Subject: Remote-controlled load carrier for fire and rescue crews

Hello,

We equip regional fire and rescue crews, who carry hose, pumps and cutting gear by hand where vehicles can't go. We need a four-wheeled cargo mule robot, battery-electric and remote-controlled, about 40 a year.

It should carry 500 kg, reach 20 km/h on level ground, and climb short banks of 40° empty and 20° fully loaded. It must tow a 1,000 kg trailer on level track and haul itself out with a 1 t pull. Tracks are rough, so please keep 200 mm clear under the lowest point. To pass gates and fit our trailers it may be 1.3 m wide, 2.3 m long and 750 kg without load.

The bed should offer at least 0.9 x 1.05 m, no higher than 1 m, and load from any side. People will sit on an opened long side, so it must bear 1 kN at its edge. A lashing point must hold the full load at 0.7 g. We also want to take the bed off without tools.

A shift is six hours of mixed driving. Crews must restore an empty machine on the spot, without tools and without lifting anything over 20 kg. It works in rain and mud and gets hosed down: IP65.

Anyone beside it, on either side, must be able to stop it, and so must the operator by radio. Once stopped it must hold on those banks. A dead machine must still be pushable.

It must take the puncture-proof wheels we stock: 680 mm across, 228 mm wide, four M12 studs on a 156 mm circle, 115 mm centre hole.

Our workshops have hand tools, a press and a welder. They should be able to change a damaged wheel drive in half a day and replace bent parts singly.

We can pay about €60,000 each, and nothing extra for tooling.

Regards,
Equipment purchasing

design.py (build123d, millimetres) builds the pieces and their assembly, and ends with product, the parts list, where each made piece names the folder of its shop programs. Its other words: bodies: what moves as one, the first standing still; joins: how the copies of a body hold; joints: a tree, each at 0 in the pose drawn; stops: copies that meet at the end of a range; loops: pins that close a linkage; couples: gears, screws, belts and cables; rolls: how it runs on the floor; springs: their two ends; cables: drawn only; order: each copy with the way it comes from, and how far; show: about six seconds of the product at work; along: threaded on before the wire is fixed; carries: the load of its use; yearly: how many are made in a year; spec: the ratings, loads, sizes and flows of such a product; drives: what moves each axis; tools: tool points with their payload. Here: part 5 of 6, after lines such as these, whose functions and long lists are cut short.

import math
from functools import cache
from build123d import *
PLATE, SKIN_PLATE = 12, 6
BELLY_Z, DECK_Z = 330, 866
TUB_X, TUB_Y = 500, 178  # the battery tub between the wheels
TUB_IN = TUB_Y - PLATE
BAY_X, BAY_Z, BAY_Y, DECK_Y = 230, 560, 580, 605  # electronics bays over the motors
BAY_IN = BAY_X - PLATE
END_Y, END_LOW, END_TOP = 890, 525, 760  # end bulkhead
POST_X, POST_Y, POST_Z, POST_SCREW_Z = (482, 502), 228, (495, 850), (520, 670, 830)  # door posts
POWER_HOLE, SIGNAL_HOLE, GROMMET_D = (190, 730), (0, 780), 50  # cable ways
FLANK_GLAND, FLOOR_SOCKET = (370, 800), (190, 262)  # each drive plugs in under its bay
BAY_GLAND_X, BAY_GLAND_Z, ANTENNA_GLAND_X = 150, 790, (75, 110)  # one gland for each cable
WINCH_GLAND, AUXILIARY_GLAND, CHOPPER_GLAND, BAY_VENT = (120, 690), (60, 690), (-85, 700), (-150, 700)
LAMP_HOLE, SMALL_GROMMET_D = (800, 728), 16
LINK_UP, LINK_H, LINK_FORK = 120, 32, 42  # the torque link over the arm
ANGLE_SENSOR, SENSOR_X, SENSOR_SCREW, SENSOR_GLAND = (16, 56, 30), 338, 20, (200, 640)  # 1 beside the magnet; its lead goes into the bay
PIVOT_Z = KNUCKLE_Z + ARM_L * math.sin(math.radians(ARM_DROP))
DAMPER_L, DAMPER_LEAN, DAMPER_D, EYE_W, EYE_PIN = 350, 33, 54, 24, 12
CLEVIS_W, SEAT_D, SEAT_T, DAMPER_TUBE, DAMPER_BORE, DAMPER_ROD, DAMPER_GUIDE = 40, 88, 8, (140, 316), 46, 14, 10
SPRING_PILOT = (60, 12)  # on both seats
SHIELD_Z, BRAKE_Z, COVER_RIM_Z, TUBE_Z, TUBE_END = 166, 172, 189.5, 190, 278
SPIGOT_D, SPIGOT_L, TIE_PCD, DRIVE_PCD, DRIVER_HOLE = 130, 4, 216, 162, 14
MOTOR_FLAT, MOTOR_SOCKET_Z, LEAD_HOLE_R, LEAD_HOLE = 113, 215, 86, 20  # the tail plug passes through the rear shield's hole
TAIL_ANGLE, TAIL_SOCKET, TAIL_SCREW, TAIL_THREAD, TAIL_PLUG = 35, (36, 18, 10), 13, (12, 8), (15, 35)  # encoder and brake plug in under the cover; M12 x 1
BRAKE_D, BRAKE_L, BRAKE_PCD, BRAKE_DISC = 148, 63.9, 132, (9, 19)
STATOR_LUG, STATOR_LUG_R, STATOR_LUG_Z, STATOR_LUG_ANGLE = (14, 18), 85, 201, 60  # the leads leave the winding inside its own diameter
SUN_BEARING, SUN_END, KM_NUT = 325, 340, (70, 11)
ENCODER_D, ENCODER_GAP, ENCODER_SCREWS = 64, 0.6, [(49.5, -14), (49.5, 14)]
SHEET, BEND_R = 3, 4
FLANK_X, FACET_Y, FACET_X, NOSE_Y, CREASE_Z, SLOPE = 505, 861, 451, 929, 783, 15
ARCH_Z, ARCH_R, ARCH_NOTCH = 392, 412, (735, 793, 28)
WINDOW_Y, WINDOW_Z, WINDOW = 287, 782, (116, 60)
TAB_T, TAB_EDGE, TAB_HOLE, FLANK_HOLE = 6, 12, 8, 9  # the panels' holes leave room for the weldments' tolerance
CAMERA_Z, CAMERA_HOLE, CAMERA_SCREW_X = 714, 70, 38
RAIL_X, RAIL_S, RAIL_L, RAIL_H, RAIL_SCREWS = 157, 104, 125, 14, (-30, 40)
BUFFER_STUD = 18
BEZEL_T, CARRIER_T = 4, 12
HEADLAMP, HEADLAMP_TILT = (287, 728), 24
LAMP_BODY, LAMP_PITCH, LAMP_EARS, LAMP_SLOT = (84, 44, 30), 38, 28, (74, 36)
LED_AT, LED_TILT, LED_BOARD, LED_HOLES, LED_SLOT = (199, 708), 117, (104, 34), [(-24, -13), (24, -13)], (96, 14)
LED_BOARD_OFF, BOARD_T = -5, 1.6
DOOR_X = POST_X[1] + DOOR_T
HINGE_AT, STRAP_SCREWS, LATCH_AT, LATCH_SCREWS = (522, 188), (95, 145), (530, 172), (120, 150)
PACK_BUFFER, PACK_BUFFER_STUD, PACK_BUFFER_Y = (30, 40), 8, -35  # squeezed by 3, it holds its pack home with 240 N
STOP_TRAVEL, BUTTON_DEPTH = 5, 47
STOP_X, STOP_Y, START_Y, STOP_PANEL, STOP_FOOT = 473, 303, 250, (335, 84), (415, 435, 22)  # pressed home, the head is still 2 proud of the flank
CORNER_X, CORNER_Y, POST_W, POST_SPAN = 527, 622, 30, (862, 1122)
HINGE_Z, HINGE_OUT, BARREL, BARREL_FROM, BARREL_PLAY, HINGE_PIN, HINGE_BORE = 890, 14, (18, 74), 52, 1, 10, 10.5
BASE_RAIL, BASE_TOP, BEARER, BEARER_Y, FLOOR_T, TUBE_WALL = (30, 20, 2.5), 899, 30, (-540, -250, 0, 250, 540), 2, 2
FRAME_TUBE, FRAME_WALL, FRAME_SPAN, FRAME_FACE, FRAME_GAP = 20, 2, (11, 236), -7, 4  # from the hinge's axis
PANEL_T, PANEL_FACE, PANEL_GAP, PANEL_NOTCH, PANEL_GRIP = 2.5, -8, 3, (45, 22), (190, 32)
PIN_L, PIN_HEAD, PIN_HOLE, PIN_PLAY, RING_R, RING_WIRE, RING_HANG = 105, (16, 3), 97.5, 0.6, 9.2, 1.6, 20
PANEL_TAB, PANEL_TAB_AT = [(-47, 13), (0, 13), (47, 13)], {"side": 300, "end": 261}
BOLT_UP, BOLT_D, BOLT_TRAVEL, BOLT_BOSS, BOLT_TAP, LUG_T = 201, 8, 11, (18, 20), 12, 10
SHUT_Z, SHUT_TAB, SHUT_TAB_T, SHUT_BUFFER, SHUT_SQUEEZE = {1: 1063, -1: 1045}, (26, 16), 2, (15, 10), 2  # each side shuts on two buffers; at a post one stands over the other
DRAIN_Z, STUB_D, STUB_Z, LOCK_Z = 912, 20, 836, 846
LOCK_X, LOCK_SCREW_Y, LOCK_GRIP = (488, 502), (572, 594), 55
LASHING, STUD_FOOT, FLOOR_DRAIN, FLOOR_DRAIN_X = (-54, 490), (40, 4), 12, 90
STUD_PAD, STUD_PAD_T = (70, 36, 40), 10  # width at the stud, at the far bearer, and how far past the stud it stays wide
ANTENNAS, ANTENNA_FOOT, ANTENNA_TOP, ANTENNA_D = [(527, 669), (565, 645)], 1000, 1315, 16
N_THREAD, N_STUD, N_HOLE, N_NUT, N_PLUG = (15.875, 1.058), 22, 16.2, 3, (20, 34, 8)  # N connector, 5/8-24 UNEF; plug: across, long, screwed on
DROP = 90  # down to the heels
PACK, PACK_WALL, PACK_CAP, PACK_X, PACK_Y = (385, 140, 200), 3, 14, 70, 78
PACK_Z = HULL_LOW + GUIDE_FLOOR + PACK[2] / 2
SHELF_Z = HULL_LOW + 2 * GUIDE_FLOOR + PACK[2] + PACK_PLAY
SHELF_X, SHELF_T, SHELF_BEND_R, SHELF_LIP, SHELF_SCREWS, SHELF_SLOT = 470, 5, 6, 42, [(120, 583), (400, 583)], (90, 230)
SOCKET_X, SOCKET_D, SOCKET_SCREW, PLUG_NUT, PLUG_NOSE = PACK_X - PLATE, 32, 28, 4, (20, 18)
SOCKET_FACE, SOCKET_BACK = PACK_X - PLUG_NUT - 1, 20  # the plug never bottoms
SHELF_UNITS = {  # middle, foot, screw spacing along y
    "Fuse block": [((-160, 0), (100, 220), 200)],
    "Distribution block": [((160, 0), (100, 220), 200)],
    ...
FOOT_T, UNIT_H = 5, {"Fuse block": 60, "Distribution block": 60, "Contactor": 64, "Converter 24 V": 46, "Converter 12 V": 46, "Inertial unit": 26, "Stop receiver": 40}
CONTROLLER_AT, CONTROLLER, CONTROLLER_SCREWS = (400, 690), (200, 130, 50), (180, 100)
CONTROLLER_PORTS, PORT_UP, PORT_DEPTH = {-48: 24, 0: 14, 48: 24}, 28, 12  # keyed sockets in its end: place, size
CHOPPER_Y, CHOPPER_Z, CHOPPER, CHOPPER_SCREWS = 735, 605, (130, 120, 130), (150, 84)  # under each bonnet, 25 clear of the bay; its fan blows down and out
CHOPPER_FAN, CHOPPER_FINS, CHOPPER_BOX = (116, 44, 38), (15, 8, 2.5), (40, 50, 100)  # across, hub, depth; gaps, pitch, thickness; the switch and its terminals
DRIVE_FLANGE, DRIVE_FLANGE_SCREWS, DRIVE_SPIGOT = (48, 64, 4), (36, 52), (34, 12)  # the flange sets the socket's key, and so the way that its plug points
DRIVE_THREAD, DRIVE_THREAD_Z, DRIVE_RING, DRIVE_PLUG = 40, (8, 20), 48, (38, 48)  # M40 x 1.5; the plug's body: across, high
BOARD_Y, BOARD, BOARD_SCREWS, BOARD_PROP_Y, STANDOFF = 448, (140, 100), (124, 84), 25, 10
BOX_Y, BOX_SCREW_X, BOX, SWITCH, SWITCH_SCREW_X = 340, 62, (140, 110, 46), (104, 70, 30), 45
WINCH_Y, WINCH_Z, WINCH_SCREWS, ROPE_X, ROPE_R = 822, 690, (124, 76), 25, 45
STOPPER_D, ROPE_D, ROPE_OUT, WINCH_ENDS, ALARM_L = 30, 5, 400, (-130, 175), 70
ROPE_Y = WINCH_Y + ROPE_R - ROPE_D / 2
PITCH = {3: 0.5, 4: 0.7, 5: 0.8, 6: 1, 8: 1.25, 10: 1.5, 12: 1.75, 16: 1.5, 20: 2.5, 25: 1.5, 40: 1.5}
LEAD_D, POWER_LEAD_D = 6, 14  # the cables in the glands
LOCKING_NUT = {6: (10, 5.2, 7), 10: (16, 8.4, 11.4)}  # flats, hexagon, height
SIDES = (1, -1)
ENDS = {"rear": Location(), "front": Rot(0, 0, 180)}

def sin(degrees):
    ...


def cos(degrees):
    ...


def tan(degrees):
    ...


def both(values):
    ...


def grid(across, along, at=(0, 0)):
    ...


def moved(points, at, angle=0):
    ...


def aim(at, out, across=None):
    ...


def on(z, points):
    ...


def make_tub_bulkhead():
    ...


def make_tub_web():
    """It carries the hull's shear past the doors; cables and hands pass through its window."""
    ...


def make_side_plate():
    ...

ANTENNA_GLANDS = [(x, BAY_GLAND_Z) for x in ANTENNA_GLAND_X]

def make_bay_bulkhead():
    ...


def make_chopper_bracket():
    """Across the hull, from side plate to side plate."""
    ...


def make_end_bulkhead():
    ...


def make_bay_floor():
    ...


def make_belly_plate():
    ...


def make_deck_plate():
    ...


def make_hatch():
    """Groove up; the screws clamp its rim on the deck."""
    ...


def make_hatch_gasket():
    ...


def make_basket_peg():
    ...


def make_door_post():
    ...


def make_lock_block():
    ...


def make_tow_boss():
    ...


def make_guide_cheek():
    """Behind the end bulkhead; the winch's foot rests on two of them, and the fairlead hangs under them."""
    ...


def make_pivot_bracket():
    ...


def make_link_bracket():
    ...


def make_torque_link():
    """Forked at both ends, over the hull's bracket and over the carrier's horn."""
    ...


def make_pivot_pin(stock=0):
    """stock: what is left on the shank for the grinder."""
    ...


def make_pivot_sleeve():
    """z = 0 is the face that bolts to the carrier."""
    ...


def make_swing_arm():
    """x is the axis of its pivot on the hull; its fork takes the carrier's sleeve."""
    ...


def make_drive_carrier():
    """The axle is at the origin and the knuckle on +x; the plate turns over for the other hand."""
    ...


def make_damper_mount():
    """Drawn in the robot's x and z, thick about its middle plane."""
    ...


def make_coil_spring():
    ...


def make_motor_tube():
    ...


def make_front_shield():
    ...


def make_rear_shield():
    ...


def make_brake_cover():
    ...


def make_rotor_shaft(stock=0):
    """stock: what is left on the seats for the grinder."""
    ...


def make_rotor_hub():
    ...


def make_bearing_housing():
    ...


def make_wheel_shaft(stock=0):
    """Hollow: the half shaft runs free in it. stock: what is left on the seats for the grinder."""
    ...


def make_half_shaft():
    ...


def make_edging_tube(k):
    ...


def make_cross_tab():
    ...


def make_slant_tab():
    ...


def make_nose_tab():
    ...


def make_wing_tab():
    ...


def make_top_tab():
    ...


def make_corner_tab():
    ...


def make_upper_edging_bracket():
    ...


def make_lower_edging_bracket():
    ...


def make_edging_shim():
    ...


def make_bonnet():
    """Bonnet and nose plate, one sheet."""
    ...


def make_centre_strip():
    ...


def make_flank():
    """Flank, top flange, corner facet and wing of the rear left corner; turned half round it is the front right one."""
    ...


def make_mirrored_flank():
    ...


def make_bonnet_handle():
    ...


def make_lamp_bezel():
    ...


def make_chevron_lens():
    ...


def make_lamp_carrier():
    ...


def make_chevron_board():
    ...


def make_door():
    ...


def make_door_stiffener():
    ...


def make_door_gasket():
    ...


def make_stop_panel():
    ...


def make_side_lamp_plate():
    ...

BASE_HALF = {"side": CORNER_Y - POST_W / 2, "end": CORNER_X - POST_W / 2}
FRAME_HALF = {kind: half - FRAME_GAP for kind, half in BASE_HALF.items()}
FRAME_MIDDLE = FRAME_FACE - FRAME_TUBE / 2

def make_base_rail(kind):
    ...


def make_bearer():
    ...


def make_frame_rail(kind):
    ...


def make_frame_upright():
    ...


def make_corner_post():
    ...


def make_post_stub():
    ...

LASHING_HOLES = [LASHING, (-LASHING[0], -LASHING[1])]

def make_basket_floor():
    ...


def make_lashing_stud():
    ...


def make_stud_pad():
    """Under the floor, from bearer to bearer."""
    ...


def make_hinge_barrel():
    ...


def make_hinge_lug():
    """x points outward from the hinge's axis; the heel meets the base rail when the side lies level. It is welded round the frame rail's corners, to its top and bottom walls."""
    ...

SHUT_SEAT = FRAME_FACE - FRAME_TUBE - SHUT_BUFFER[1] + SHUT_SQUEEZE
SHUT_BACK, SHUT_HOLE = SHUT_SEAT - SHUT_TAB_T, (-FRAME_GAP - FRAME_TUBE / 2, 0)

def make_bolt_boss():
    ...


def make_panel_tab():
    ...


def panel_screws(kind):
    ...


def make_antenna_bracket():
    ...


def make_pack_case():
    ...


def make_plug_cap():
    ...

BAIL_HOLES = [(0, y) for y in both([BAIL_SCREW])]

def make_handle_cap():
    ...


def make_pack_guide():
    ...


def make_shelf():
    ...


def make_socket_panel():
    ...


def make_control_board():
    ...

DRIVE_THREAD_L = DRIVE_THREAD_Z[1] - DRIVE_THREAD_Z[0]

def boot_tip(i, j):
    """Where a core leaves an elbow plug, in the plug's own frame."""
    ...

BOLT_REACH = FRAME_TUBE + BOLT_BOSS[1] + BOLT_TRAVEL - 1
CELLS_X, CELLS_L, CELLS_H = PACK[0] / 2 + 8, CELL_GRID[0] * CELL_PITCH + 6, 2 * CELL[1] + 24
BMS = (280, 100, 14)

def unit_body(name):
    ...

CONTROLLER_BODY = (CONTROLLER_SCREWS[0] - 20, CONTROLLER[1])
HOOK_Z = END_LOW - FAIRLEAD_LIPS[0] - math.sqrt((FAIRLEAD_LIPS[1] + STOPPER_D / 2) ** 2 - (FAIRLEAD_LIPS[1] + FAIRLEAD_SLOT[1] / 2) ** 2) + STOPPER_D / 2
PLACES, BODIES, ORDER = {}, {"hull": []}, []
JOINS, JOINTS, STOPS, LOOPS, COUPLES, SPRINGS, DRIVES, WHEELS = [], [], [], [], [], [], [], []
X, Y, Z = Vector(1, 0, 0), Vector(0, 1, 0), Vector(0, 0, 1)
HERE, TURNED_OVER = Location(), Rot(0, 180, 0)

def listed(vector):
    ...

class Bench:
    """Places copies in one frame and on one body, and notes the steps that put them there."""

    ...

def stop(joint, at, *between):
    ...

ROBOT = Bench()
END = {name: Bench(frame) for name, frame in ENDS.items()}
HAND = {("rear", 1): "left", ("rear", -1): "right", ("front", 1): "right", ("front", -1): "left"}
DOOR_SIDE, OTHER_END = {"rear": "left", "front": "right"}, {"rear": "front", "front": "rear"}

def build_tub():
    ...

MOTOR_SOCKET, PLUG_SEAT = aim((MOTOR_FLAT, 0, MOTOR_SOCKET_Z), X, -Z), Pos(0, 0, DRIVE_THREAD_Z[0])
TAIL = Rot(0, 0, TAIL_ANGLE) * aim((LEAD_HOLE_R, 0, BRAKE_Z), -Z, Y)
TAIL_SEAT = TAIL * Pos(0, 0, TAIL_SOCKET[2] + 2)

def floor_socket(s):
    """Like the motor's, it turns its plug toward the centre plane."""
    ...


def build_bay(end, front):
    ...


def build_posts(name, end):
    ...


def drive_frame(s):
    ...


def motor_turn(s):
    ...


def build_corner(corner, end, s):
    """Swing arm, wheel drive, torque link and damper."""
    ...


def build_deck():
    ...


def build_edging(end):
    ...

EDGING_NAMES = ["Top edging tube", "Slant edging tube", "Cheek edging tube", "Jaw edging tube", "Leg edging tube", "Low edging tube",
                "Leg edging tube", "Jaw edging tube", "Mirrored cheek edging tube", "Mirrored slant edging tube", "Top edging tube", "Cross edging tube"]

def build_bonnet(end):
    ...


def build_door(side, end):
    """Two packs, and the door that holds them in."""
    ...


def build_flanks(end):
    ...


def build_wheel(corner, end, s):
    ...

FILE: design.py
def side_frame(kind):
    """On the hinge's axis of the left side or of the rear end."""
    return aim((CORNER_X + HINGE_OUT, 0, HINGE_Z), X, Y) if kind == "side" else aim((0, CORNER_Y + HINGE_OUT, HINGE_Z), Y, -X)


def barrel_span(kind):
    outer = BASE_HALF[kind] + POST_W / 2 - BARREL_FROM
    return outer - BARREL[1], outer


def shut_frame(kind, s):
    return Pos(s * BASE_HALF[kind], SHUT_Z[s] - HINGE_Z) * Rot(0, 0, 90 - 90 * s)


def build_drop_side(basket, kind, body, posts, rail):
    """posts: the one on its +x, then the one on its -x."""
    for s in SIDES:
        tab = basket.at(shut_frame(kind, s))
        shut, = tab.fit("Shut buffer", [(*SHUT_HOLE, SHUT_SEAT)], Z, BUFFER_STUD + 5)
        tab.fit("Locking nut M6", [(*SHUT_HOLE, SHUT_BACK)], -Z, BUFFER_STUD)
    frame, half = basket.aside(HERE, body), FRAME_HALF[kind]
    low, high, middle = FRAME_SPAN[0] + FRAME_TUBE / 2, FRAME_SPAN[1] - FRAME_TUBE / 2, sum(FRAME_SPAN) / 2
    name = f"{kind.capitalize()} frame rail"
    bottom = frame.put(name, aim((0, low, FRAME_MIDDLE), X, -Y))
    uprights = [frame.put("Frame upright", aim((s * (half - FRAME_TUBE / 2), middle, FRAME_MIDDLE), Y, s * X), s * X, weld=bottom) for s in SIDES]
    top = frame.put(name, aim((0, high, FRAME_MIDDLE), X, Y), Y, weld=uprights)
    seat = half - FRAME_TUBE - BOLT_BOSS[1]
    for s, upright in zip(SIDES, uprights):
        frame.put("Bolt boss", aim((s * seat, BOLT_UP, FRAME_MIDDLE), s * X), -s * X, weld=upright)
        for tube, y, angle in ((bottom, low + FRAME_TUBE / 2, 0), (top, high - FRAME_TUBE / 2, 180)):
            frame.put("Panel tab", Pos(s * PANEL_TAB_AT[kind], y, PANEL_FACE - PANEL_T - TAB_T) * Rot(0, 0, angle), Z, weld=tube)
        for x in (barrel_span(kind)[0] - BARREL_PLAY - LUG_T / 2, barrel_span(kind)[1] + BARREL_PLAY + LUG_T / 2):
            lug = frame.put("Hinge lug", aim((s * x + LUG_T / 2, 0, 0), -X, Z), Z, weld=bottom)
    basket.mount("drop side", frame, Y, 260)
    for s in SIDES:
        head = barrel_span(kind)[0] - BARREL_PLAY - LUG_T - PIN_PLAY
        axis = aim((s * head, 0, 0), -s * X, (0, -cos(RING_HANG), sin(RING_HANG)))
        pin = basket.put("Hinge pin", axis, -s * X, PIN_L + 5)
        eye, = basket.step([basket.place("Split ring", axis * Pos(RING_R - 0.7, 0, -PIN_HOLE))], in_place="threaded")
        JOINS.append([eye, pin, "linked"])
    side, bolts = basket.at(HERE, body), {}
    for s, n in zip(SIDES, (1, 2)):
        bolt, latch = f"{body} bolt {n}", side.at(aim((s * seat, BOLT_UP, FRAME_MIDDLE), -s * X, s * Z))
        bolts[bolt] = latch, latch.step([latch.place("Bolt sleeve"), latch.place("Spring bolt", HERE, bolt)], Z, BOLT_REACH + 5)
    side.put(f"{kind.capitalize()} panel", Pos(0, 0, PANEL_FACE - PANEL_T))
    side.fit("Flanged screw M6x10", on(PANEL_FACE, panel_screws(kind)))
    side.joint(body, "hinge", "hull", body, (0, 0, 0), X, range=[0, DROP], after={bolt: BOLT_TRAVEL for bolt in bolts},
               holds_by=[bolts[f"{body} bolt 1"][1][1], posts[0]])
    stop(body, 0, uprights[1], shut)
    stop(body, DROP, lug, rail)
    for bolt, (latch, pair) in bolts.items():
        latch.joint(bolt, "slide", body, bolt, (0, 0, 0), Z, range=[0, BOLT_TRAVEL], holds_by=pair)
        stop(bolt, 0, *pair)
        stop(bolt, BOLT_TRAVEL, *pair)

def build_basket(blocks):
    basket, posts, rails, between = ROBOT.aside(), {}, {}, {}
    rail_at = aim((0, BASE_TOP - BASE_RAIL[0] / 2 - HINGE_Z, -(BARREL[0] + BASE_RAIL[1]) / 2), X, Y)
    rails["rear", "side"] = basket.put("Side base rail", side_frame("side") * rail_at)
    bearers = [basket.put("Bearer", aim((0, y, DECK_Z + BEARER / 2), X, Y), -X, weld=rails["rear", "side"]) for y in BEARER_Y]
    rails["front", "side"] = basket.put("Side base rail", ENDS["front"] * side_frame("side") * rail_at, -X, weld=bearers)
    floor = basket.put("Basket floor", Pos(0, 0, DECK_Z + BEARER), Z, weld=bearers)
    for frame, pair in zip(ENDS.values(), (bearers[-2:], bearers[:2])):
        basket.put("Stud pad", frame * Pos(*LASHING, DECK_Z + BEARER - STUD_PAD_T), -Z, weld=[*pair, floor])
    for name, frame in ENDS.items():
        end = basket.at(frame)
        for s, rail in zip(SIDES, (rails[name, "side"], rails[OTHER_END[name], "side"])):
            corner = Pos(s * CORNER_X, CORNER_Y, POST_SPAN[0])
            posts[name, s] = end.put("Corner post", corner * Rot(0, 0, 45 - 45 * s), Y, weld=rail)
            end.put("Post stub", corner, -Z, weld=posts[name, s])
        rails[name, "end"] = end.put("End base rail", side_frame("end") * rail_at, Y, weld=[posts[name, s] for s in SIDES])
    for (name, kind), rail in rails.items():
        side = basket.at(ENDS[name] * side_frame(kind))
        between[name, kind] = (posts[name, 1], posts[OTHER_END[name], -1]) if kind == "side" else (posts[name, -1], posts[name, 1])
        for s, post in zip(SIDES, between[name, kind]):
            side.put("Hinge barrel", aim((s * barrel_span(kind)[0], 0, 0), s * X), Z, weld=rail)
            side.at(shut_frame(kind, s)).put("Shut tab", HERE, -X, 20, weld=post)
    basket.put("Antenna bracket", Pos(0, 0, ANTENNA_FOOT - TAB_T), X + Y, weld=posts["rear", 1])
    for (name, s), post in posts.items():  # once the base is welded and coated
        basket.at(ENDS[name]).put("Post plug", Pos(s * CORNER_X, CORNER_Y, POST_SPAN[1]), Z, press=post)
    basket.fit("Lashing stud", on(DECK_Z + BEARER + FLOOR_T, LASHING_HOLES), Z, 10)
    basket.fit("Hexagon screw M12x30", on(DECK_Z + BEARER - STUD_PAD_T, LASHING_HOLES), -Z)
    for (name, kind), rail in rails.items():
        body = f"{DOOR_SIDE[name] if kind == 'side' else name} drop side"
        build_drop_side(basket.at(ENDS[name] * side_frame(kind)), kind, body, between[name, kind], rail)
    ROBOT.mount("basket", basket, Z, 60)
    for (name, s), lock in blocks.items():
        END[name].put("Lock pin", aim((s * (LOCK_X[0] + LOCK_GRIP), CORNER_Y, LOCK_Z), s * X), s * X, LOCK_GRIP + 12, snap=lock)
    ROBOT.fit("Antenna", on(ANTENNA_FOOT, ANTENNAS), Z, N_STUD + 5)
    ROBOT.fit("Antenna nut", on(ANTENNA_FOOT - TAB_T, ANTENNAS), -Z, N_STUD)
    ROBOT.fit("Antenna plug", on(N_PLUG_Z, ANTENNAS), -Z, 15)


ROPE_AT, N_PLUG_Z = (ROPE_X, -ROPE_Y), ANTENNA_FOOT - N_STUD + N_PLUG[2]


def build_robot():
    build_tub()
    for name, end in END.items():
        build_bay(end, name == "front")
        build_posts(name, end)
    for (name, s), hand in HAND.items():
        build_corner(f"{name} {hand}", END[name], s)
    for end in END.values():
        build_edging(end)
    blocks = build_deck()
    ROBOT.put("Rope eye", Pos(*ROPE_AT, HOOK_Z), -Z, 120, "rope eye")
    # The drum pays out 12 m, through the fairlead and forward round its lip; the range is what hangs free above the floor
    ROBOT.joint("rope", "cord", "hull", "rope eye", (*ROPE_AT, WINCH_Z), -Z, range=[0, ROPE_OUT])
    stop("rope", 0, "Rope eye-1", "Fairlead-1")
    COUPLES.append({"follows": "rope", "drive": "winch", "ratio": round(math.radians(ROPE_R - ROPE_D / 2), 4), "drum": "Winch drum-1"})
    for end in END.values():
        build_bonnet(end)
    for name, end in END.items():
        build_door(DOOR_SIDE[name], end)
    for end in END.values():
        build_flanks(end)
    for (name, s), hand in HAND.items():
        build_wheel(f"{name} {hand}", END[name], s)
    build_basket(blocks)


build_robot()


# ================================================================ harness
# Rails
#   50.4 V  four packs (14S10P, 45 Ah, 90 A each, own protection and thermistors) -> floating sockets (2 x 10 mm2) -> fuse block
#           each pack's four signal contacts (CANH, CANL, wake, return) go by a 4 mm lead from its board to its plug, and by a 5 mm lead from its socket to the fuse block's signal terminals
#           a start key joins wake to return, which each pack senses on its own cells; the boards put them to sleep by CAN after a halt; pulling them isolates the robot
#           the belly contacts (47 A, 2 x 6 mm2) charge through the fuse block to 57.4 V (4.1 V a cell), and are dead off the dock
#   50.4 V  drives, 220 A at full power: fuse block -> two precharged contactors in series -> distribution block (50 mm2)
#           -> four controllers (56 A, 85 A for ten seconds, 2 x 10 mm2), the winch (40 A, 2 x 10 mm2) and two brake choppers (48 A, 2 x 10 mm2)
#           braking charges the packs; from 58.4 V the choppers take it, 5.6 kW together for a minute and 2.4 kW lasting; the boards limit the speed to 1.5 kW lasting
#           each chopper feeds its own fan from that lead, by a thermostat; 750 W warm its 45 l/s of air by 14 K and its fins by 55 K
#   24 V    converter, 20 A, live while the packs are awake -> both control boards (10 A fuse each) -> stop relay, contactor coil, and the brakes through the controllers
#           headlamps with chevrons, side lamp, and alarm or winch relay each hang on a 2 A fuse of their own, so a damaged lead leaves the robot driving
#           the stop loop and the data lead (inertial unit; stop receiver) each hang on a self-resetting fuse of 0.3 A
#   12 V    converter, 10 A, live while the packs are awake -> video computer, Ethernet switch and radio, each by its own lead
#           the switch feeds the front camera and the radio the rear one, over their network leads (IEEE 802.3af)
# Drivers and inputs
#   wheel motor     its controller, by a tail to the socket under the bay and a lead with two M40 plugs: 109 A for 12 N m, 291 A for ten seconds of 32 N m;
#                   45 V of back EMF at 3900 rpm (20 km/h). The lead is three drag-chain cores of 16 mm2 (9 mm) and a screened one of 14 x 0.34 mm2 (8 mm);
#                   it lies in a level U, bends to 8 diameters at full bump, and is changed without opening motor or bay
#   Hall sensors, thermistor   its controller, by the screened core; the controller is on CAN from its bay's board
#   encoder, brake (24 V, 1.7 A)   likewise, through the tail plug and its socket under the brake cover
#   stop buttons    their contacts lie in series with both boards' self-holding relays, each of which feeds one contactor's coil and its bay's brakes:
#                   either button opens both contactors and drops all four brakes
#   stop receiver   has a contact in each relay's loop, at the fuse block's signal terminals, and an antenna of its own: the handset's stop button,
#                   or half a second without its signal, does what a stop button does, with no computer, CAN bus or board's firmware between
#   watchdog        each relay's coil returns through a transistor that its processor keeps on by pulses; 0.1 s without one drops the relay
#   start keys      each has a contact for both relays and one for the packs; the buttons' leads meet on the fuse block's signal terminals
#   winch, alarm    the auxiliary output of the front and of the rear board
#   inertial unit   CAN to the rear board; pack data: CAN from the fuse block to the front board; satellite position: the radio, by its antenna
#   angle sensors   one at each torque link, fed and read by its bay's board: laden, the robot is stopped where the ground reaches 25 degrees, or 20 across the bank
CABLES = []
BOARD_PLUGS = {  # on the control board
    "side lamp": (-48, -40), "coil": (-31, -40), "data": (-13, -40), "link": (6, -40), "stop": (27, -40), "supply": (47, -40),
    "lamp 1": (40, 40), "lamp -1": (-40, 40), "auxiliary": (0, 40), "drive 1": (61, -8), "drive -1": (-61, -8), "computer": (61, 18),
    "arm 1": (62, -27), "arm -1": (-62, -27),
}
SLOT = 8  # pitch of the cables in the signal grommet
SLOTS = {"side lamp": (-1, 1), "coil": (-1, 0), "data": (-1, -1), "link": (0, 0), "network": (0, 1), "stop": (1, 1), "supply": (1, 0), "12 V": (1, -1), "switch": (0, -1)}
LED_PLUG, ORANGE = (0, -13), "#d86a14 plastic"


def run(bench, *points):
    return [(bench.body, Vector(bench.point(p))) for p in points]


def cable(d, points, finish="black rubber"):
    """Straight runs between the points, with the corners rounded."""
    ways = [(b - a).normalized() for (_, a), (_, b) in zip(points, points[1:])]
    rooms = [(b - a).length * (0.97 if k in (0, len(ways) - 1) else 0.49) for k, ((_, a), (_, b)) in enumerate(zip(points, points[1:]))]
    through = [(*points[0], ways[0])]
    for (body, p), a, b, before, after in zip(points[1:], ways, ways[1:], rooms, rooms[1:]):
        back = min(4 * d * tan(a.get_angle(b) / 2) + 1, before, after)
        through += [(body, p - a * back, a), (body, p + b * back, b)]
    CABLES.append({"d": d, "finish": finish, "through": [[body, listed(p), listed(w)] for body, p, w in [*through, (*points[-1], ways[-1])]]})


def bow(d, start, end, way, finish):
    """A half circle between two outlets that both point this way; each quarter rides with its own outlet."""
    (first, a), (second, b) = start, end
    level = b + way * (a - b).dot(way)
    middle, span, r = (a + level) / 2, (level - a).normalized(), (level - a).length / 2
    arc = [(first if k < 90 else second, middle + (way * sin(k) - span * cos(k)) * r, span * sin(k) + way * cos(k)) for k in (0, 45, 135, 180)]
    CABLES.append({"d": d, "finish": finish, "through": [[body, listed(p), listed(w)] for body, p, w in [*arc, (second, b, -way)]]})


def terminal(name, dx, dy, k=0):
    x, y = SHELF_UNITS[name][k][0]
    return x + dx, y + dy, SHELF_Z + SHELF_T + UNIT_H[name]


def lifted(point, z):
    return (*point[:2], z)


def hop(d, a, b, z, bench=ROBOT, finish="black rubber"):
    cable(d, run(bench, a, lifted(a, z), lifted(b, z), b), finish)


def plug(name):
    x, y = BOARD_PLUGS[name]
    return x, BOARD_Y + y, BAY_Z + STANDOFF + BOARD_T


def port(i, j):
    """A corner of the radio's or the video computer's lid."""
    return i * 50, BOX_Y + j * 45, BAY_Z + BOX[2]


def into_tub(name, start):
    """From a socket in the bay through the signal grommet."""
    x, z = (at + SLOT * k for at, k in zip(SIGNAL_HOLE, SLOTS[name]))
    return [start, lifted(start, z), (x, TUB_Y + 50, z), (x, TUB_IN - 60, z)]


def wire_tub():
    red, fuses = "#b02018 plastic", "Fuse block"
    for y in both([PACK_Y]):
        for s, dx, z, apart in ((-1, 35, 675, 44), (1, 0, 705, 34)):
            hop(POWER_LEAD_D, (s * (SOCKET_BACK + 8), y, PACK_Z + SOCKET_D / 2), terminal(fuses, dx, y), z)
            x, side, rise = s * (SOCKET_BACK + 18), y - math.copysign(SOCKET_D / 2, y), math.copysign(apart, y)
            strip = terminal(fuses, 40, rise)
            cable(5, run(ROBOT, (x, side, PACK_Z), (x, rise, PACK_Z), (x, rise, 640), lifted(strip, 640), strip))
    hop(6, terminal("Stop receiver", 20, 20), terminal(fuses, -38, -25), 655)
    hop(12, (0, 0, BELLY_Z), terminal(fuses, 35, 0), 670)
    hop(14, terminal(fuses, -35, -60), terminal("Contactor", 0, 0), 680, finish=red)
    first, second = (Vector(terminal("Contactor", 0, s * unit_body("Contactor")[1] / 2, k)) - 20 * Z for k, s in enumerate(SIDES))
    cable(14, run(ROBOT, first, second), red)
    hop(14, terminal("Contactor", 0, -15, 1), terminal("Distribution block", -35, 45), 690, finish=red)
    hop(14, terminal(fuses, 0, -45), terminal("Distribution block", -35, -45), 690)
    for s, name in zip(SIDES, ("Converter 12 V", "Converter 24 V")):
        hop(7, terminal(fuses, 0, s * 22), terminal(name, -65, s * 45), 650)
    for at, body in zip(PLACES["Pack case"], [body for body in BODIES if " pack " in body]):
        x, top = CELLS_X - BMS[0] / 2, PACK_WALL - PACK[2] / 2 + CELLS_H + BMS[2] - 3
        for d, finish, gap, (start, out, low), (y, z) in ((6, red, 19, (36, 48, -60), (6, 0)), (6, "black rubber", 19, (-36, -48, -60), (-6, 0)), (4, "grey plastic", 13, (20, 30, -70), (0, -7))):
            loop = [(PACK_CAP + gap, *p) for p in ((start, top), (out, low), (y, low), (y, z))]
            cable(d, run(Bench(at, body), (x, start, top), *loop, (PACK_CAP, y, z)), finish)


def wire_motor(motor):
    back, hole, inner = MOTOR_FLAT - DRIVE_SPIGOT[1], LEAD_HOLE_R - 1, ENCODER_D / 2 + 25.5
    for d, s, z in ((7, 1, 1), (7, 1, -8), (7, -1, 1), (4, -1, -8)):  # three phases; Hall sensors and thermistor
        lug, = moved([(STATOR_LUG_R, -s * STATOR_LUG[1] / 2)], (0, 0), s * STATOR_LUG_ANGLE)
        cable(d, run(motor, *on(MOTOR_SOCKET_Z + z, [lug, (back - 33, 7 * s), (back, 7 * s)])))
    socket, seat, z = motor.at(TAIL), motor.at(TAIL_SEAT), MOTOR_SOCKET_Z - 11
    cable(5, run(motor, (back, 0, z), (hole, 0, z), (hole, 0, BRAKE_Z - TAIL_SOCKET[2] - TAIL_PLUG[1] - 27)) + run(seat, (0, 0, TAIL_PLUG[1] + 25), (0, 0, TAIL_PLUG[1])))
    end, level, z = TAIL_SOCKET[0] / 2 - 2, BRAKE_Z - TAIL_SOCKET[2] / 2, TUBE_Z + SPIGOT_L + 7
    cable(3, run(motor, (inner, -3, z), (hole - 5, -3, z), (hole - 5, -3, level)) + run(socket, (-end, 0, TAIL_SOCKET[2] / 2)))
    coil = motor.at(Rot(0, 0, 2 * TAIL_ANGLE))
    cable(3, run(coil, (BRAKE_D / 2, 0, BRAKE_Z - 45), (LEAD_HOLE_R, 0, BRAKE_Z - 45), (LEAD_HOLE_R, 0, level)) + run(socket, (end, 0, TAIL_SOCKET[2] / 2)))


def wire_corner(corner, end, s, way):
    motor, x = end.at(drive_frame(s) * motor_turn(s), f"{corner} carrier"), s * POWER_HOLE[0]
    face, near = CONTROLLER_AT[0] - CONTROLLER_BODY[0] / 2 + PORT_DEPTH, s * way > 0
    low, middle, high = (CONTROLLER_AT[1] + dz for dz in CONTROLLER_PORTS)
    source = terminal("Distribution block", 30 if near else 0, way * (60 if near else 15))
    cable(14, run(ROBOT, source, lifted(source, high)) + run(end, *[(x, 15, high)] * (not near), (x, face, high)), ORANGE)
    for d, y, z in ((20, FLOOR_SOCKET[1] + 5, low), (8, FLOOR_SOCKET[1] - 11, middle)):  # the socket's tails: three cores in a sleeve, and the screened one
        cable(d, run(end, (x, face, z), (s * FLOOR_SOCKET[0], y, z), (s * FLOOR_SOCKET[0], y, BAY_Z - SKIN_PLATE + DRIVE_SPIGOT[1])))
    upper, lower = end.at(floor_socket(s) * PLUG_SEAT), motor.at(MOTOR_SOCKET * PLUG_SEAT)
    for d, finish, i, j in ((9, ORANGE, -1, 1), (9, ORANGE, -1, -1), (9, ORANGE, 1, -1), (8, "black rubber", 1, 1)):  # i: on the inside of the U; j: on top
        bow(d, *run(upper, boot_tip(s * i, -j)), *run(lower, boot_tip(-s * j, i)), Vector(upper.way(X)), finish)
    wire_motor(motor)
    start = plug(f"drive {s}")
    cable(6, run(end, start, lifted(start, 660), (s * (BAY_IN - CONTROLLER[2]), start[1], 660)))
    start, (y, z), x = plug(f"arm {s}"), SENSOR_GLAND, s * SENSOR_X
    cable(LEAD_D, run(end, start, lifted(start, 600), (s * 120, start[1], 600), (s * 120, y, z), (x, y, z), (x, y, PIVOT_Z + LINK_UP + 12)))


def wire_lamps(end, s):
    start, x, back = plug(f"lamp {s}"), s * BAY_GLAND_X, NOSE_Y - SHEET - CARRIER_T
    cable(LEAD_D, run(end, start, lifted(start, 640), (x, start[1], 720), (x, start[1], BAY_GLAND_Z), (x, BAY_Y + 80, BAY_GLAND_Z), (s * (BAY_IN - 28), LAMP_HOLE[0] - 70, LAMP_HOLE[1]),
                 (s * (BAY_IN - 28), *LAMP_HOLE), (s * HEADLAMP[0], *LAMP_HOLE), (s * HEADLAMP[0], back - LAMP_BODY[2], HEADLAMP[1])))
    (ax, az), (bx, bz) = moved([(-LAMP_BODY[0] / 2, 0)], HEADLAMP, HEADLAMP_TILT) + moved([LED_PLUG], LED_AT, LED_TILT)
    cable(4, run(end, (s * ax, back - 18, az), (s * bx, back - 18, bz), (s * bx, back - BOARD_T, bz)))


def wire_end(name, end):
    way, k = (1, 1) if name == "rear" else (-1, 0)
    data = terminal("Inertial unit", 0, 0) if name == "rear" else terminal("Fuse block", -35, 0)
    for slot, d, start, source in (("supply", 7, plug("supply"), terminal("Converter 24 V", 65, 15 * way)), ("12 V", 6, port(1, -1), terminal("Converter 12 V", 65, 15 * way)),
                                   ("coil", 5, plug("coil"), terminal("Contactor", -18, 15 * way, k)), ("data", 5, plug("data"), data),
                                   ("stop", 6, plug("stop"), terminal("Fuse block", -38, 50 + 10 * way))):
        bay = into_tub(slot, start)
        cable(d, run(end, *bay) + run(ROBOT, lifted(source, bay[-1][2]), source))
    (x, z), back = FLANK_GLAND, STOP_X - BUTTON_DEPTH
    strip = terminal("Fuse block", -38, 50 + 30 * way)
    cable(LEAD_D, run(ROBOT, strip, lifted(strip, z)) + run(end, (x, TUB_IN - 60, z), (x, START_Y, z), (back, START_Y, WINDOW_Z)))
    cable(5, run(end, (back + 10, START_Y + 15, WINDOW_Z), (back + 10, STOP_Y - 15, WINDOW_Z)))
    cable(LEAD_D, run(end, *into_tub("side lamp", plug("side lamp")), (-x, TUB_IN - 60, z), (-x, WINDOW_Y, z), (-x - 50, WINDOW_Y, WINDOW_Z), (LAMP_BODY[2] - POST_X[0] - 4, WINDOW_Y, WINDOW_Z)))
    hop(5, port(1, 1), plug("computer"), 640, end)
    socket = port(-1, 1) if name == "rear" else (20, BOX_Y, BAY_Z + BOX[2] + SWITCH[2])
    y, z = END_Y + 14, END_TOP + 10
    cable(LEAD_D, run(end, (0, y, CAMERA_Z + 29), (0, y, z), (0, END_Y - 50, z), (0, BAY_Y + 120, BAY_GLAND_Z), (0, BAY_Y - 50, BAY_GLAND_Z), lifted(socket, BAY_GLAND_Z + 10), socket))
    start, (x, z) = plug("auxiliary"), AUXILIARY_GLAND
    last = [(x, END_Y - PLATE - 19, z), (35, END_Y - PLATE - 19, z)] if name == "rear" else [(x, WINCH_Y - 48, z)]
    cable(LEAD_D, run(end, start, lifted(start, z), (x, start[1] + 10, z), *last))
    source, (x, z), low = terminal("Distribution block", 30, way * 82), CHOPPER_GLAND, POWER_HOLE[1] - SLOT
    inside = [(way * POWER_HOLE[0], TUB_Y + 72, low), (x, TUB_Y + (72 if name == "rear" else 170), z)]
    box = (x, CHOPPER_Y - CHOPPER_BOX[2] / 2, CHOPPER_Z + CHOPPER_BOX[1] / 2)
    cable(POWER_LEAD_D, run(ROBOT, source, lifted(source, low)) + run(end, *inside, lifted(box, z), box), ORANGE)
    for s in SIDES:
        wire_corner(f"{name} {HAND[name, s]}", end, s, way)
        wire_lamps(end, s)


def wire_robot():
    rear, front, lid = END["rear"], END["front"], BAY_Z + BOX[2] + SWITCH[2]
    wire_tub()
    for name, end in END.items():
        wire_end(name, end)
    for slot, a, b in (("link", plug("link"), plug("link")), ("network", port(-1, -1), (-20, BOX_Y, lid))):
        cable(6, run(rear, *into_tub(slot, a)[:3]) + run(front, *into_tub(slot, b)[2::-1]))
    hop(4, port(-1, -1), (0, BOX_Y - 20, lid), lid + 25, front)
    bay, source = into_tub("switch", (0, BOX_Y + 20, lid)), terminal("Converter 12 V", 20, 15)
    cable(5, run(front, *bay) + run(ROBOT, lifted(source, bay[-1][2]), source))
    source, (x, z), low = terminal("Distribution block", 0, -45), WINCH_GLAND, POWER_HOLE[1] - SLOT
    cable(POWER_LEAD_D, run(ROBOT, source, lifted(source, low)) + run(front, (POWER_HOLE[0], 70, low), (POWER_HOLE[0], TUB_Y + 50, low), (x, TUB_Y + 150, z), (x, WINCH_Y - 40, z)), ORANGE)
    receiver, tub = terminal("Stop receiver", -20, 20), into_tub("switch", (0, 0, 0))[:1:-1]  # the rear grommet's free place
    starts = [[receiver, lifted(receiver, tub[0][2]), *tub], [port(1, 0), lifted(port(1, 0), BAY_GLAND_Z)]]
    for s, start, foot, (x, z) in zip((-1, 1), starts, ANTENNAS, ANTENNA_GLANDS):
        y, out = ARCH_NOTCH[0] - 4 * s, FLANK_X + 25 + 4 * s
        cable(LEAD_D, run(rear, *start, (x, BOARD_Y, z), (x, y - 70, z), (x + 50, y, 818), (BAY_X + 60, y, 818), (FLANK_X - 70, y, ARCH_NOTCH[1]),
                     (out, y, ARCH_NOTCH[1]), (out, y, DECK_Z), lifted(foot, N_PLUG_Z - N_PLUG[1] - 40), lifted(foot, N_PLUG_Z - N_PLUG[1])))
    cable(ROPE_D, run(ROBOT, (*ROPE_AT, WINCH_Z)) + run(Bench(body="rope eye"), (*ROPE_AT, HOOK_Z)), "grey plastic")


wire_robot()


# ================================================================ materials, finishes and bought parts
TAUPE, BLACK, ANODISED = "#9c8782 paint", "#2e2f33 paint", "black anodised"
HARD_ALLOY, BAR_ALLOY, SHEET_ALLOY, STEEL = "aluminium 7075-T6", "aluminium 6061-T6", "aluminium 5052-H32", "mild steel S235"
MADE = [
    (HARD_ALLOY, ANODISED, ["Belly plate", "Tub bulkhead", "Tub web", "Socket panel", "Side plate", "Bay bulkhead", "End bulkhead", "Bay floor", "Deck plate", "Hatch", "Lock block", "Guide cheek",
                            "Pivot bracket", "Link bracket", "Pivot sleeve", "Swing arm", "Torque link", "Drive carrier", "Damper mount", "Bearing housing", "Tow boss"]),
    (BAR_ALLOY, ANODISED, ["Door post", "Motor tube", "Front shield", "Rear shield", "Bonnet handle", "Lamp carrier", "Pack case", "Plug cap", "Handle cap"]),
    (HARD_ALLOY, "aluminium", ["Rotor hub"]),
    (BAR_ALLOY, "aluminium", ["Door stiffener"]),
    (SHEET_ALLOY, TAUPE, ["Bonnet", "Flank", "Mirrored flank", "Side panel", "End panel"]),
    (SHEET_ALLOY, BLACK, ["Brake cover", "Centre strip", "Lamp bezel", "Door", "Side lamp plate", "Stop panel"]),
    (SHEET_ALLOY, "aluminium", ["Shelf", "Chopper bracket", "Edging shim"]),
    ("alloy steel 42CrMo4", "steel", ["Rotor shaft"]),
    ("alloy steel 42CrMo4", "blackened steel", ["Wheel shaft", "Half shaft"]),
    ("alloy steel 42CrMo4", "chrome", ["Pivot pin"]),
    ("stainless steel 304", "stainless steel", ["Basket peg", "Lashing stud"]),
    ("spring steel", BLACK, ["Coil spring"]),
    ("structural steel S355", BLACK, [*EDGING_NAMES, "Side base rail", "End base rail", "Bearer", "Corner post", "Side frame rail", "End frame rail", "Frame upright", "Hinge lug"]),
    (STEEL, BLACK, ["Corner tab", "Cross tab", "Slant tab", "Top tab", "Nose tab", "Wing tab", "Upper edging bracket", "Lower edging bracket",
                    "Basket floor", "Stud pad", "Post stub", "Hinge barrel", "Antenna bracket", "Bolt boss", "Panel tab", "Shut tab"]),
    ("acetal (POM)", "black plastic", ["Pack guide"]),
    ("acrylic", "#dcefd8 plastic", ["Chevron lens"]),
    ("foam", "black rubber", ["Door gasket", "Hatch gasket"]),  # closed-cell EPDM
    ("FR4", "green", ["Control board", "Chevron board"]),
]
PIECES = {name: {"folder": name.lower().replace(" ", "_"), "material": material, "finish": finish} for material, finish, names in MADE for name in names}
for name in PLACES:
    kind, _, size = name.rpartition(" screw M")
    if standard := {"Cap": "ISO4762", "Button": "ISO7380", "Hexagon": "ISO4017", "Countersunk": "ISO10642"}.get(kind):
        PIECES[name] = {"bought": f"{standard} M{size}", "finish": "blackened steel" if kind == "Cap" else "stainless steel"}


def thread(m, start, length, way=-Z, male=False, pitch=None):
    return {"male": male, "d": m, "pitch": pitch or PITCH[m], "from": listed(Vector(start)), "to": listed(Vector(start) + way * length)}


def stud(m, length, pitch=None):
    return [thread(m, (0, 0, 0), length, -Z, True, pitch)]


def buy(what, *parts):
    """Each part of one unit: name, material, finish, grams and, if it has any, threads."""
    for name, material, finish, grams, *threads in parts:
        PIECES[name] = {"bought": what, "material": material, "finish": finish, "grams": grams, **({"threads": threads[0]} if threads else {})}


STAINLESS, NYLON, CASTING, RACE = "stainless steel 304", "PA6", "aluminium A380", "bearing steel 100Cr6"
PIECES.update({name: {"bought": name.replace("Dowel", "ISO2338")} for name in PLACES if name.startswith("Dowel")})
PIECES.update({f"Locking nut M{m}": {"bought": f"ISO7040 M{m}"} for m in LOCKING_NUT})
PIECES.update({"O-ring": {"bought": "ORING 224x3"},  # stretched by 2 % in its groove
               "Ball bearing inner ring": {"bought": "BEARING 6205"}, "Ball bearing outer ring": {"bought": "BEARING 6205"}})
buy("airless wheel 26 x 9 N14, 4 x 156 hub", ("Tread", "rubber", "#232324 rubber", 10800), ("Spoke web", "TPU", "#232324 plastic", 6000), ("Wheel hub", STEEL, "#26272b paint", 5600))
buy("frameless brushless motor 200 x 25, 48 V, 2.2 kW, 12 N m, 32 N m peak, 0.11 N m/A, 4000 rpm, Hall sensors, thermistor and short flying leads",
    ("Stator", "electrical steel and copper", "copper", 4300), ("Magnet ring", "steel and NdFeB", "nickel", 880))
buy("two-stage planetary reducer 25:1, 180 x 95, 900 N m, greased for life",
    ("Reducer case", "steel", "blackened steel", 7000), ("Reducer sun", "steel", "steel", 250), ("Reducer carrier", "steel", "steel", 3100))
buy("spring-applied brake 32 N m, 24 V 40 W, bore 25, 148 x 63.9, flange", ("Brake", STEEL, "zinc steel", 4928), ("Brake disc", STEEL, "steel", 415))
buy("magnetic encoder ring 64, bore 30, 100 poles", ("Encoder ring", STEEL, "blackened steel", 195))
buy("magnetic encoder reader, 5 V, 4096 steps, 6000 rpm", ("Encoder reader", "zinc", "zinc", 32))
buy("taper roller bearing 30210, 50 x 90 x 21.75", ("Taper bearing cup", RACE, "ground steel", 178), ("Taper bearing cone", RACE, "ground steel", 362))
buy("bearing nut KM10, DIN 981, M50 x 1.5", ("Bearing nut", "steel C45", "steel", 140, [thread(50, (0, 0, 0), KM_NUT[1], Z, pitch=1.5)]))
buy("tab washer MB10, DIN 5406", ("Tab washer", "steel DC01", "steel", 12))
buy("manual free-wheel hub 1500 N m, 27 hexagon, eight M6 and two dowels, sealed, dial with detents",
    ("Hub cap", CASTING, ANODISED, 1000), ("Hub clutch", "steel", "steel", 570), ("Hub dial", CASTING, ANODISED, 45))
buy("wave spring washer for bearing 6205, 51.6 x 43.5 x 0.6, 100 N", ("Wave washer", "spring steel", "steel", 2.85))
PIECES["Wave washer"]["flexible"] = True
for m, length, grams in ((5, 12, 2.5), (6, 20, 5.5)):  # the O-ring lies in the head and is not drawn
    buy(f"self-sealing button head screw M{m} x {length}, stainless A2, O-ring under the head", (f"Sealing screw M{m}x{length}", STAINLESS, "stainless steel", grams, stud(m, length)))
buy("flanged button head screw M6 x 10, stainless A2", ("Flanged screw M6x10", STAINLESS, "stainless steel", 4, stud(6, 10)))
for length, grams in ((10, 6), (16, 7), (30, 10)):
    buy(f"hexagon flange bolt M6 x {length}, DIN 6921, stainless A2", (f"Flange bolt M6x{length}", STAINLESS, "stainless steel", grams, stud(6, length)))
buy("cassette seal 70 x 90 x 10 for mud, nbr, three lips on its own stainless sleeve", ("Shaft seal", "rubber NBR", "black rubber", 35), ("Seal sleeve", STAINLESS, "stainless steel", 32))
buy("diamond locating pin with shoulder, head 7.96 x 10, press-fit shank 6 p6 x 12, hardened and ground", ("Diamond pin", RACE, "ground steel", 5))
buy("parallel key DIN6885 A 8 x 7 x 20, steel C45", ("Key", "steel C45", "steel", 8))
buy("serrated flange nut M12, class 8, DIN 6923", ("Wheel nut", "steel", "zinc steel", 22, [thread(12, (0, 0, 0), 12, Z)]))
buy("plain bush 25 x 32 x 30, ISO 4379, bore E6, cast tin bronze with grease grooves", ("Pivot bush", "phosphor bronze", "bronze", 82))
buy("pivot wiper seal 25 x 32 x 4, nbr in a steel case", ("Pivot wiper", "rubber NBR", "black rubber", 3))
buy("composite thrust washer 26 x 44 x 1.5", ("Thrust washer", "steel, bronze and PTFE", "bronze", 11))
buy("grease nipple DIN 71412 A M6", ("Grease nipple", "steel", "zinc steel", 3, stud(6, 5.5)))
buy("wrapped composite bush 12 x 14 x 30", ("Eye bush", "steel, bronze and PTFE", "bronze", 9))
buy("large washer ISO7093 M10, 30 x 2.5", ("Large washer M10", "steel", "zinc steel", 12))
for length, grams in ((40, 58), (60, 76)):
    buy(f"shoulder screw 12 x {length}, M10, ISO 7379, 12.9", (f"Shoulder screw 12x{length}", "alloy steel 12.9", "blackened steel", grams, stud(10, 16)))
buy("gas-pressure monotube damper with floating piston, for mounting body up, 350 between eyes, 90 stroke, with a microcellular bump buffer of 4 kN at half height",
    ("Damper rod", "steel", "chrome", 850), ("Bump buffer", "foam", "#d9c48a plastic", 30),
    ("Damper body", BAR_ALLOY, ANODISED, 1050, [thread(DAMPER_D, (0, 0, DAMPER_TUBE[1]), 70, -Z, True, 1.5)]))
buy("spring preload collar M54 x 1.5 with a 60 pilot", ("Spring collar", BAR_ALLOY, ANODISED, 92, [thread(DAMPER_D, (0, 0, -SPRING_PILOT[1]), SPRING_PILOT[1] + SEAT_T, Z, pitch=1.5)]))
buy("one-piece nylon gland M16 x 1.5 for 4 to 7 mm leads, IP68", ("Gland M16", NYLON, "black plastic", 8, stud(16, 8)))
buy("one-piece nylon gland M25 x 1.5 for 9 to 17 mm leads, IP68", ("Drive gland M25", NYLON, "black plastic", 20, stud(25, 8)))
HYBRID = "M40 x 1.5, three poles of 125 A (300 A for ten seconds) and 14 of 3 A, IP68"
buy(f"keyed flange socket with gasket, {HYBRID}", ("Drive socket M40", CASTING, "nickel", 150, [thread(DRIVE_THREAD, (0, 0, DRIVE_THREAD_Z[1]), DRIVE_THREAD_L, male=True)]))
buy(f"keyed elbow plug with four bend-relief boots for 7 to 10 mm cores, {HYBRID}", ("Drive plug M40", CASTING, "black anodised", 220, [thread(DRIVE_THREAD, (0, 0, 0), DRIVE_THREAD_L, Z)]))
buy("junction block, one keyed M12 socket of 8 poles to two latching ones, 2 A",
    ("Tail socket", NYLON, "black plastic", 14, [thread(TAIL_THREAD[0], (0, 0, TAIL_SOCKET[2] + 2 + TAIL_THREAD[1]), TAIL_THREAD[1], male=True, pitch=1)]))
buy("keyed plug M12 x 1, 8 poles, 2 A, moulded on its lead", ("Tail plug", NYLON, "black plastic", 10, [thread(TAIL_THREAD[0], (0, 0, 0), TAIL_THREAD[1], Z, pitch=1)]))
for m, grams in ((16, 3), (25, 8)):
    buy(f"nylon blanking plug M{m} x 1.5, IP68", (f"Blanking plug M{m}", NYLON, "black plastic", grams, stud(m, 8)))
buy("membrane vent plug M16 x 1.5, IP68", ("Vent", NYLON, "black plastic", 5, stud(16, 8)))
buy("rubber grommet for a 50 mm hole, 12 mm panel", ("Grommet", "rubber EPDM", "black rubber", 14))
buy("rubber grommet for a 16 mm hole, 12 mm panel", ("Small grommet", "rubber EPDM", "black rubber", 3))
buy("male-female hexagon standoff M4 x 10 + 6, brass", ("Standoff", "brass C360", "brass", 3, [*stud(4, SKIN_PLATE), thread(4, (0, 0, STANDOFF), 8)]))
buy("eye bolt DIN580 M20, 1200 kg, stainless A2", ("Tow ring", STAINLESS, "stainless steel", 419, stud(20, 30)))
buy("twin LED lamp 24 V 18 W, 1750 lm, IP67", ("Lamp", CASTING, BLACK, 190), ("Lamp lenses", "PC", "white plastic", 14))
buy("network camera, PoE 3 W, IP67", ("Camera", BAR_ALLOY, TAUPE, 170), ("Camera lens", "glass", "#30343c plastic", 10))
buy("accessory rail MIL-STD-1913, 125 long, 9 slots", ("Accessory rail", BAR_ALLOY, ANODISED, 68, [thread(5, (0, y, 0), 8.5, Z) for y in RAIL_SCREWS]))
buy("rubber buffer 15 x 10 M6, stud 18 mm", ("Shut buffer", "rubber CR", "black rubber", 8, stud(6, BUFFER_STUD)))
buy("rubber buffer 30 x 40 M8, stud 8 mm", ("Pack buffer", "rubber CR", "black rubber", 45, stud(8, PACK_BUFFER_STUD)))
buy("strap hinge 135 long with a stop at 110 degrees", ("Hinge post", "zinc", BLACK, 110),
    ("Hinge strap", "zinc", BLACK, 210, [thread(5, (DOOR_X, y, 0), min(8, 6 + 2 * k), X) for k, y in enumerate(STRAP_SCREWS)]))
buy("compression lever latch with a trigger lock, 1 kN", ("Latch lever", "zinc", BLACK, 130),
    ("Latch base", "zinc", BLACK, 150, [thread(5, (DOOR_X, -y, 0), 7, X) for y in LATCH_SCREWS]))
buy("keeper for a lever latch", ("Latch keeper", "zinc", BLACK, 85))
buy("emergency stop button 22 mm, 40 mm head, twist release", ("Stop button", NYLON, "black plastic", 14, stud(22, 13, 1.5)), ("Stop button head", NYLON, "#d8202a plastic", 14))
buy("twin push button 22 mm, start and halt, IP66", ("Start button", NYLON, "grey plastic", 16, stud(22, 13, 1.5)),
    ("Start key", NYLON, "#3f9a58 plastic", 2), ("Halt key", NYLON, "#d8202a plastic", 2))
buy("sealed contact block for 22 mm buttons, up to four contacts, 24 V 3 A", ("Contact block", NYLON, "black plastic", 40, [thread(22, (0, 0, 0), 12, pitch=1.5)]))
buy("headed hinge pin 10 x 105 with a cross hole, hardened stainless H1025", ("Hinge pin", "stainless steel 17-4PH", "stainless steel", 69))

buy("split key ring 20, wire 1.6", ("Split ring", "stainless spring steel 301", "stainless steel", 0.9))
buy("spring bolt 8 mm with L handle and hold-open notch, M12 body, spring inside", ("Bolt sleeve", STAINLESS, "stainless steel", 18, stud(12, BOLT_TAP)), ("Spring bolt", STAINLESS, "stainless steel", 33))
buy("ball lock pin 8, grip 55, button handle, hardened stainless", ("Lock pin", "stainless steel 17-4PH", "stainless steel", 34))
buy("tube end plug for tube 30 x 30 x 1-2.5", ("Post plug", "LDPE", "black plastic", 5))
buy("glass-fibre antenna for 868 MHz, 2.4 GHz and satellite bands, 315 long, bulkhead N socket", ("Antenna", "glass fibre", "#3a3b40 plastic", 140, stud(N_THREAD[0], N_STUD, N_THREAD[1])))
buy("panel nut 5/8-24 UNEF", ("Antenna nut", "brass C360", "nickel", 3, [thread(N_THREAD[0], (0, 0, 0), N_NUT, Z, pitch=N_THREAD[1])]))
buy("N plug for 6 mm coaxial cable, IP67", ("Antenna plug", "brass C360", "nickel", 38, [thread(N_THREAD[0], (0, 0, 0), N_PLUG[2], Z, pitch=N_THREAD[1])]))
buy("lithium-ion cell block 14S10P 21700, 50.4 V 45 Ah, with protection and management board, fuse and thermistors",
    ("Cell block", "lithium-ion cells in PC-ABS holders", "#2f5fa8 plastic", 10600), ("Management board", "FR4", "green", 420))
buy("coaxial blind-mate battery plug 120 A with four signal contacts, M25", ("Pack plug", NYLON, "black plastic", 60, stud(25, PACK_CAP)))
buy("coaxial blind-mate battery socket 120 A with four signal contacts, floats 3 mm", ("Pack socket", NYLON, "black plastic", 95))
buy("folding handle, opening 120 x 53, sprung flat, stop at 90 degrees, 500 N, tapped M5", ("Pack handle", BAR_ALLOY, "aluminium", 56),
    ("Handle base", BAR_ALLOY, ANODISED, 32, [thread(5, (*p, 0), 13, Z) for p in BAIL_HOLES]))
buy("fuse block 80 V, 4 x 100 A, 1 x 60 A, 2 x 15 A, with current sensor and signal terminals", ("Fuse block", "PBT-GF30", "black plastic", 1300))
buy("distribution block 80 V 300 A, seven fused outputs", ("Distribution block", "PBT-GF30", "black plastic", 1400))
buy("sealed contactor 250 A with timed precharge, coil 24 V 0.3 A", ("Contactor", "PBT-GF30", "black plastic", 430))
buy("DC converter 48 V to 24 V, 480 W, sealed", ("Converter 24 V", CASTING, "aluminium", 950))
buy("DC converter 48 V to 12 V, 120 W, sealed", ("Converter 12 V", CASTING, "aluminium", 750))
buy("inertial unit, 24 V 2 W, CAN", ("Inertial unit", BAR_ALLOY, "#b02018 paint", 110))
buy("contactless angle sensor with a ring magnet 20 x 31 x 4, 5 V, sealed for mud and hosing",
    ("Angle sensor", "PBT-GF30", "black plastic", 21), ("Link magnet", "steel and NdFeB", "nickel", 13))
buy("brushless motor controller 36 to 80 V, 120 A, 350 A peak, field weakening, brake output, CAN", ("Motor controller", CASTING, "aluminium", 1700))
buy("brake chopper with a finned 1.2 ohm resistor in a duct, fan 48 V 14 W and thermal cut-out, on at 58.4 V, 1.2 kW lasting, 2.8 kW for 60 s, IP68",
    ("Brake chopper", BAR_ALLOY, "aluminium", 2900))
buy("safety stop receiver 868 MHz, PL d, two force-guided contacts that open on stop or on loss of signal, 24 V 3 W", ("Stop receiver", "PC", "#e0b020 plastic", 350))
buy("dual-frequency radio 2.4 GHz with satellite receiver, 12 V 20 W, two network ports, one with PoE", ("Radio", CASTING, "grey paint", 650))
buy("fanless video computer 12 V 25 W", ("Video computer", BAR_ALLOY, ANODISED, 850, [thread(4, (x, 0, BOX[2]), 8) for x in both([SWITCH_SCREW_X])]))
buy("PoE Ethernet switch, five ports, 12 V 10 W", ("Ethernet switch", BAR_ALLOY, "grey paint", 210))
buy("charging contact plate 60 V 60 A with isolating relay and gasket", ("Charge contacts", NYLON, "black plastic", 560))
buy("alarm sounder 110 dB, 24 V 8 W", ("Alarm", "ABS", "black plastic", 520, [thread(8, (*p, 0), 8, Z) for p in grid(*WINCH_SCREWS)]))
buy("electric winch 1 t: 48 V 2 kW gear motor with brake, drum, relay, overload cut-out and 12 m of 5 mm HMPE rope of 24 kN", ("Winch drum", "steel", "steel", 1000),
    ("Winch", CASTING, BLACK, 5200, [thread(8, (*p, 0), 14, Z) for p in grid(*WINCH_SCREWS)]))
buy("rope eye with ball stopper for 5 mm rope, 2.5 t", ("Rope eye", STAINLESS, "stainless steel", 135))
buy("hawse fairlead for fibre rope, polished aluminium, holes 152 apart", ("Fairlead", BAR_ALLOY, "aluminium", 780))


def copies(name, piece):
    return [at * piece for at in PLACES[name]]


if __name__ == "__main__":
    assembly = Compound(children=[
        *copies("Belly plate", make_belly_plate()),  # Belly plate
        *copies("Tub bulkhead", make_tub_bulkhead()),  # Tub bulkhead
        *copies("Pivot bracket", make_pivot_bracket()),  # Pivot bracket
        *copies("Link bracket", make_link_bracket()),  # Link bracket
        *copies("Pack guide", make_pack_guide()),  # Pack guide
        *copies("Socket panel", make_socket_panel()),  # Socket panel
        *copies("Shelf", make_shelf()),  # Shelf
        *copies("Tub web", make_tub_web()),  # Tub web
        *copies("Side plate", make_side_plate()),  # Side plate
        *copies("Damper mount", make_damper_mount()),  # Damper mount
        *copies("Bay bulkhead", make_bay_bulkhead()),  # Bay bulkhead
        *copies("Chopper bracket", make_chopper_bracket()),  # Chopper bracket
        *copies("Bay floor", make_bay_floor()),  # Bay floor
        *copies("Control board", make_control_board()),  # Control board
        *copies("End bulkhead", make_end_bulkhead()),  # End bulkhead
        *copies("Guide cheek", make_guide_cheek()),  # Guide cheek
        *copies("Door post", make_door_post()),  # Door post
        *copies("Stop panel", make_stop_panel()),  # Stop panel
        *copies("Side lamp plate", make_side_lamp_plate()),  # Side lamp plate
        *copies("Swing arm", make_swing_arm()),  # Swing arm
        *copies("Drive carrier", make_drive_carrier()),  # Drive carrier
        *copies("Torque link", make_torque_link()),  # Torque link
        *copies("Pivot sleeve", make_pivot_sleeve()),  # Pivot sleeve
        *copies("Bearing housing", make_bearing_housing()),  # Bearing housing
        *copies("Wheel shaft", make_wheel_shaft()),  # Wheel shaft
        *copies("Half shaft", make_half_shaft()),  # Half shaft
        *copies("Rotor shaft", make_rotor_shaft()),  # Rotor shaft
        *copies("Rotor hub", make_rotor_hub()),  # Rotor hub
        *copies("Front shield", make_front_shield()),  # Front shield
        *copies("Motor tube", make_motor_tube()),  # Motor tube
        *copies("Rear shield", make_rear_shield()),  # Rear shield
        *copies("Brake cover", make_brake_cover()),  # Brake cover
        *copies("Pivot pin", make_pivot_pin()),  # Pivot pin
        *copies("Coil spring", make_coil_spring()),  # Coil spring
        *copies("Top edging tube", make_edging_tube(0)),  # Top edging tube
        *copies("Slant edging tube", make_edging_tube(1)),  # Slant edging tube
        *copies("Cheek edging tube", make_edging_tube(2)),  # Cheek edging tube
        *copies("Jaw edging tube", make_edging_tube(3)),  # Jaw edging tube
        *copies("Leg edging tube", make_edging_tube(4)),  # Leg edging tube
        *copies("Low edging tube", make_edging_tube(5)),  # Low edging tube
        *copies("Mirrored cheek edging tube", make_edging_tube(8)),  # Mirrored cheek edging tube
        *copies("Mirrored slant edging tube", make_edging_tube(9)),  # Mirrored slant edging tube
        *copies("Cross edging tube", make_edging_tube(11)),  # Cross edging tube
        *copies("Corner tab", make_corner_tab()),  # Corner tab
        *copies("Cross tab", make_cross_tab()),  # Cross tab
        *copies("Slant tab", make_slant_tab()),  # Slant tab
        *copies("Top tab", make_top_tab()),  # Top tab
        *copies("Nose tab", make_nose_tab()),  # Nose tab
        *copies("Wing tab", make_wing_tab()),  # Wing tab
        *copies("Upper edging bracket", make_upper_edging_bracket()),  # Upper edging bracket
        *copies("Lower edging bracket", make_lower_edging_bracket()),  # Lower edging bracket
        *copies("Edging shim", make_edging_shim()),  # Edging shim
        *copies("Deck plate", make_deck_plate()),  # Deck plate
        *copies("Lock block", make_lock_block()),  # Lock block
        *copies("Basket peg", make_basket_peg()),  # Basket peg
        *copies("Hatch", make_hatch()),  # Hatch
        *copies("Hatch gasket", make_hatch_gasket()),  # Hatch gasket
        *copies("Bonnet", make_bonnet()),  # Bonnet
        *copies("Centre strip", make_centre_strip()),  # Centre strip
        *copies("Bonnet handle", make_bonnet_handle()),  # Bonnet handle
        *copies("Lamp carrier", make_lamp_carrier()),  # Lamp carrier
        *copies("Chevron board", make_chevron_board()),  # Chevron board
        *copies("Lamp bezel", make_lamp_bezel()),  # Lamp bezel
        *copies("Chevron lens", make_chevron_lens()),  # Chevron lens
        *copies("Tow boss", make_tow_boss()),  # Tow boss
        *copies("Pack case", make_pack_case()),  # Pack case
        *copies("Plug cap", make_plug_cap()),  # Plug cap
        *copies("Handle cap", make_handle_cap()),  # Handle cap
        *copies("Door", make_door()),  # Door
        *copies("Door gasket", make_door_gasket()),  # Door gasket
        *copies("Door stiffener", make_door_stiffener()),  # Door stiffener
        *copies("Flank", make_flank()),  # Flank
        *copies("Mirrored flank", make_mirrored_flank()),  # Mirrored flank
        *copies("Side base rail", make_base_rail("side")),  # Side base rail
        *copies("Bearer", make_bearer()),  # Bearer
        *copies("Basket floor", make_basket_floor()),  # Basket floor
        *copies("Stud pad", make_stud_pad()),  # Stud pad
        *copies("Corner post", make_corner_post()),  # Corner post
        *copies("Post stub", make_post_stub()),  # Post stub
        *copies("End base rail", make_base_rail("end")),  # End base rail
        *copies("Hinge barrel", make_hinge_barrel()),  # Hinge barrel
        *copies("Antenna bracket", make_antenna_bracket()),  # Antenna bracket
        *copies("Lashing stud", make_lashing_stud()),  # Lashing stud
        *copies("Side frame rail", make_frame_rail("side")),  # Side frame rail
        *copies("Frame upright", make_frame_upright()),  # Frame upright
        *copies("Bolt boss", make_bolt_boss()),  # Bolt boss
        *copies("Panel tab", make_panel_tab()),  # Panel tab
        *copies("Hinge lug", make_hinge_lug()),  # Hinge lug
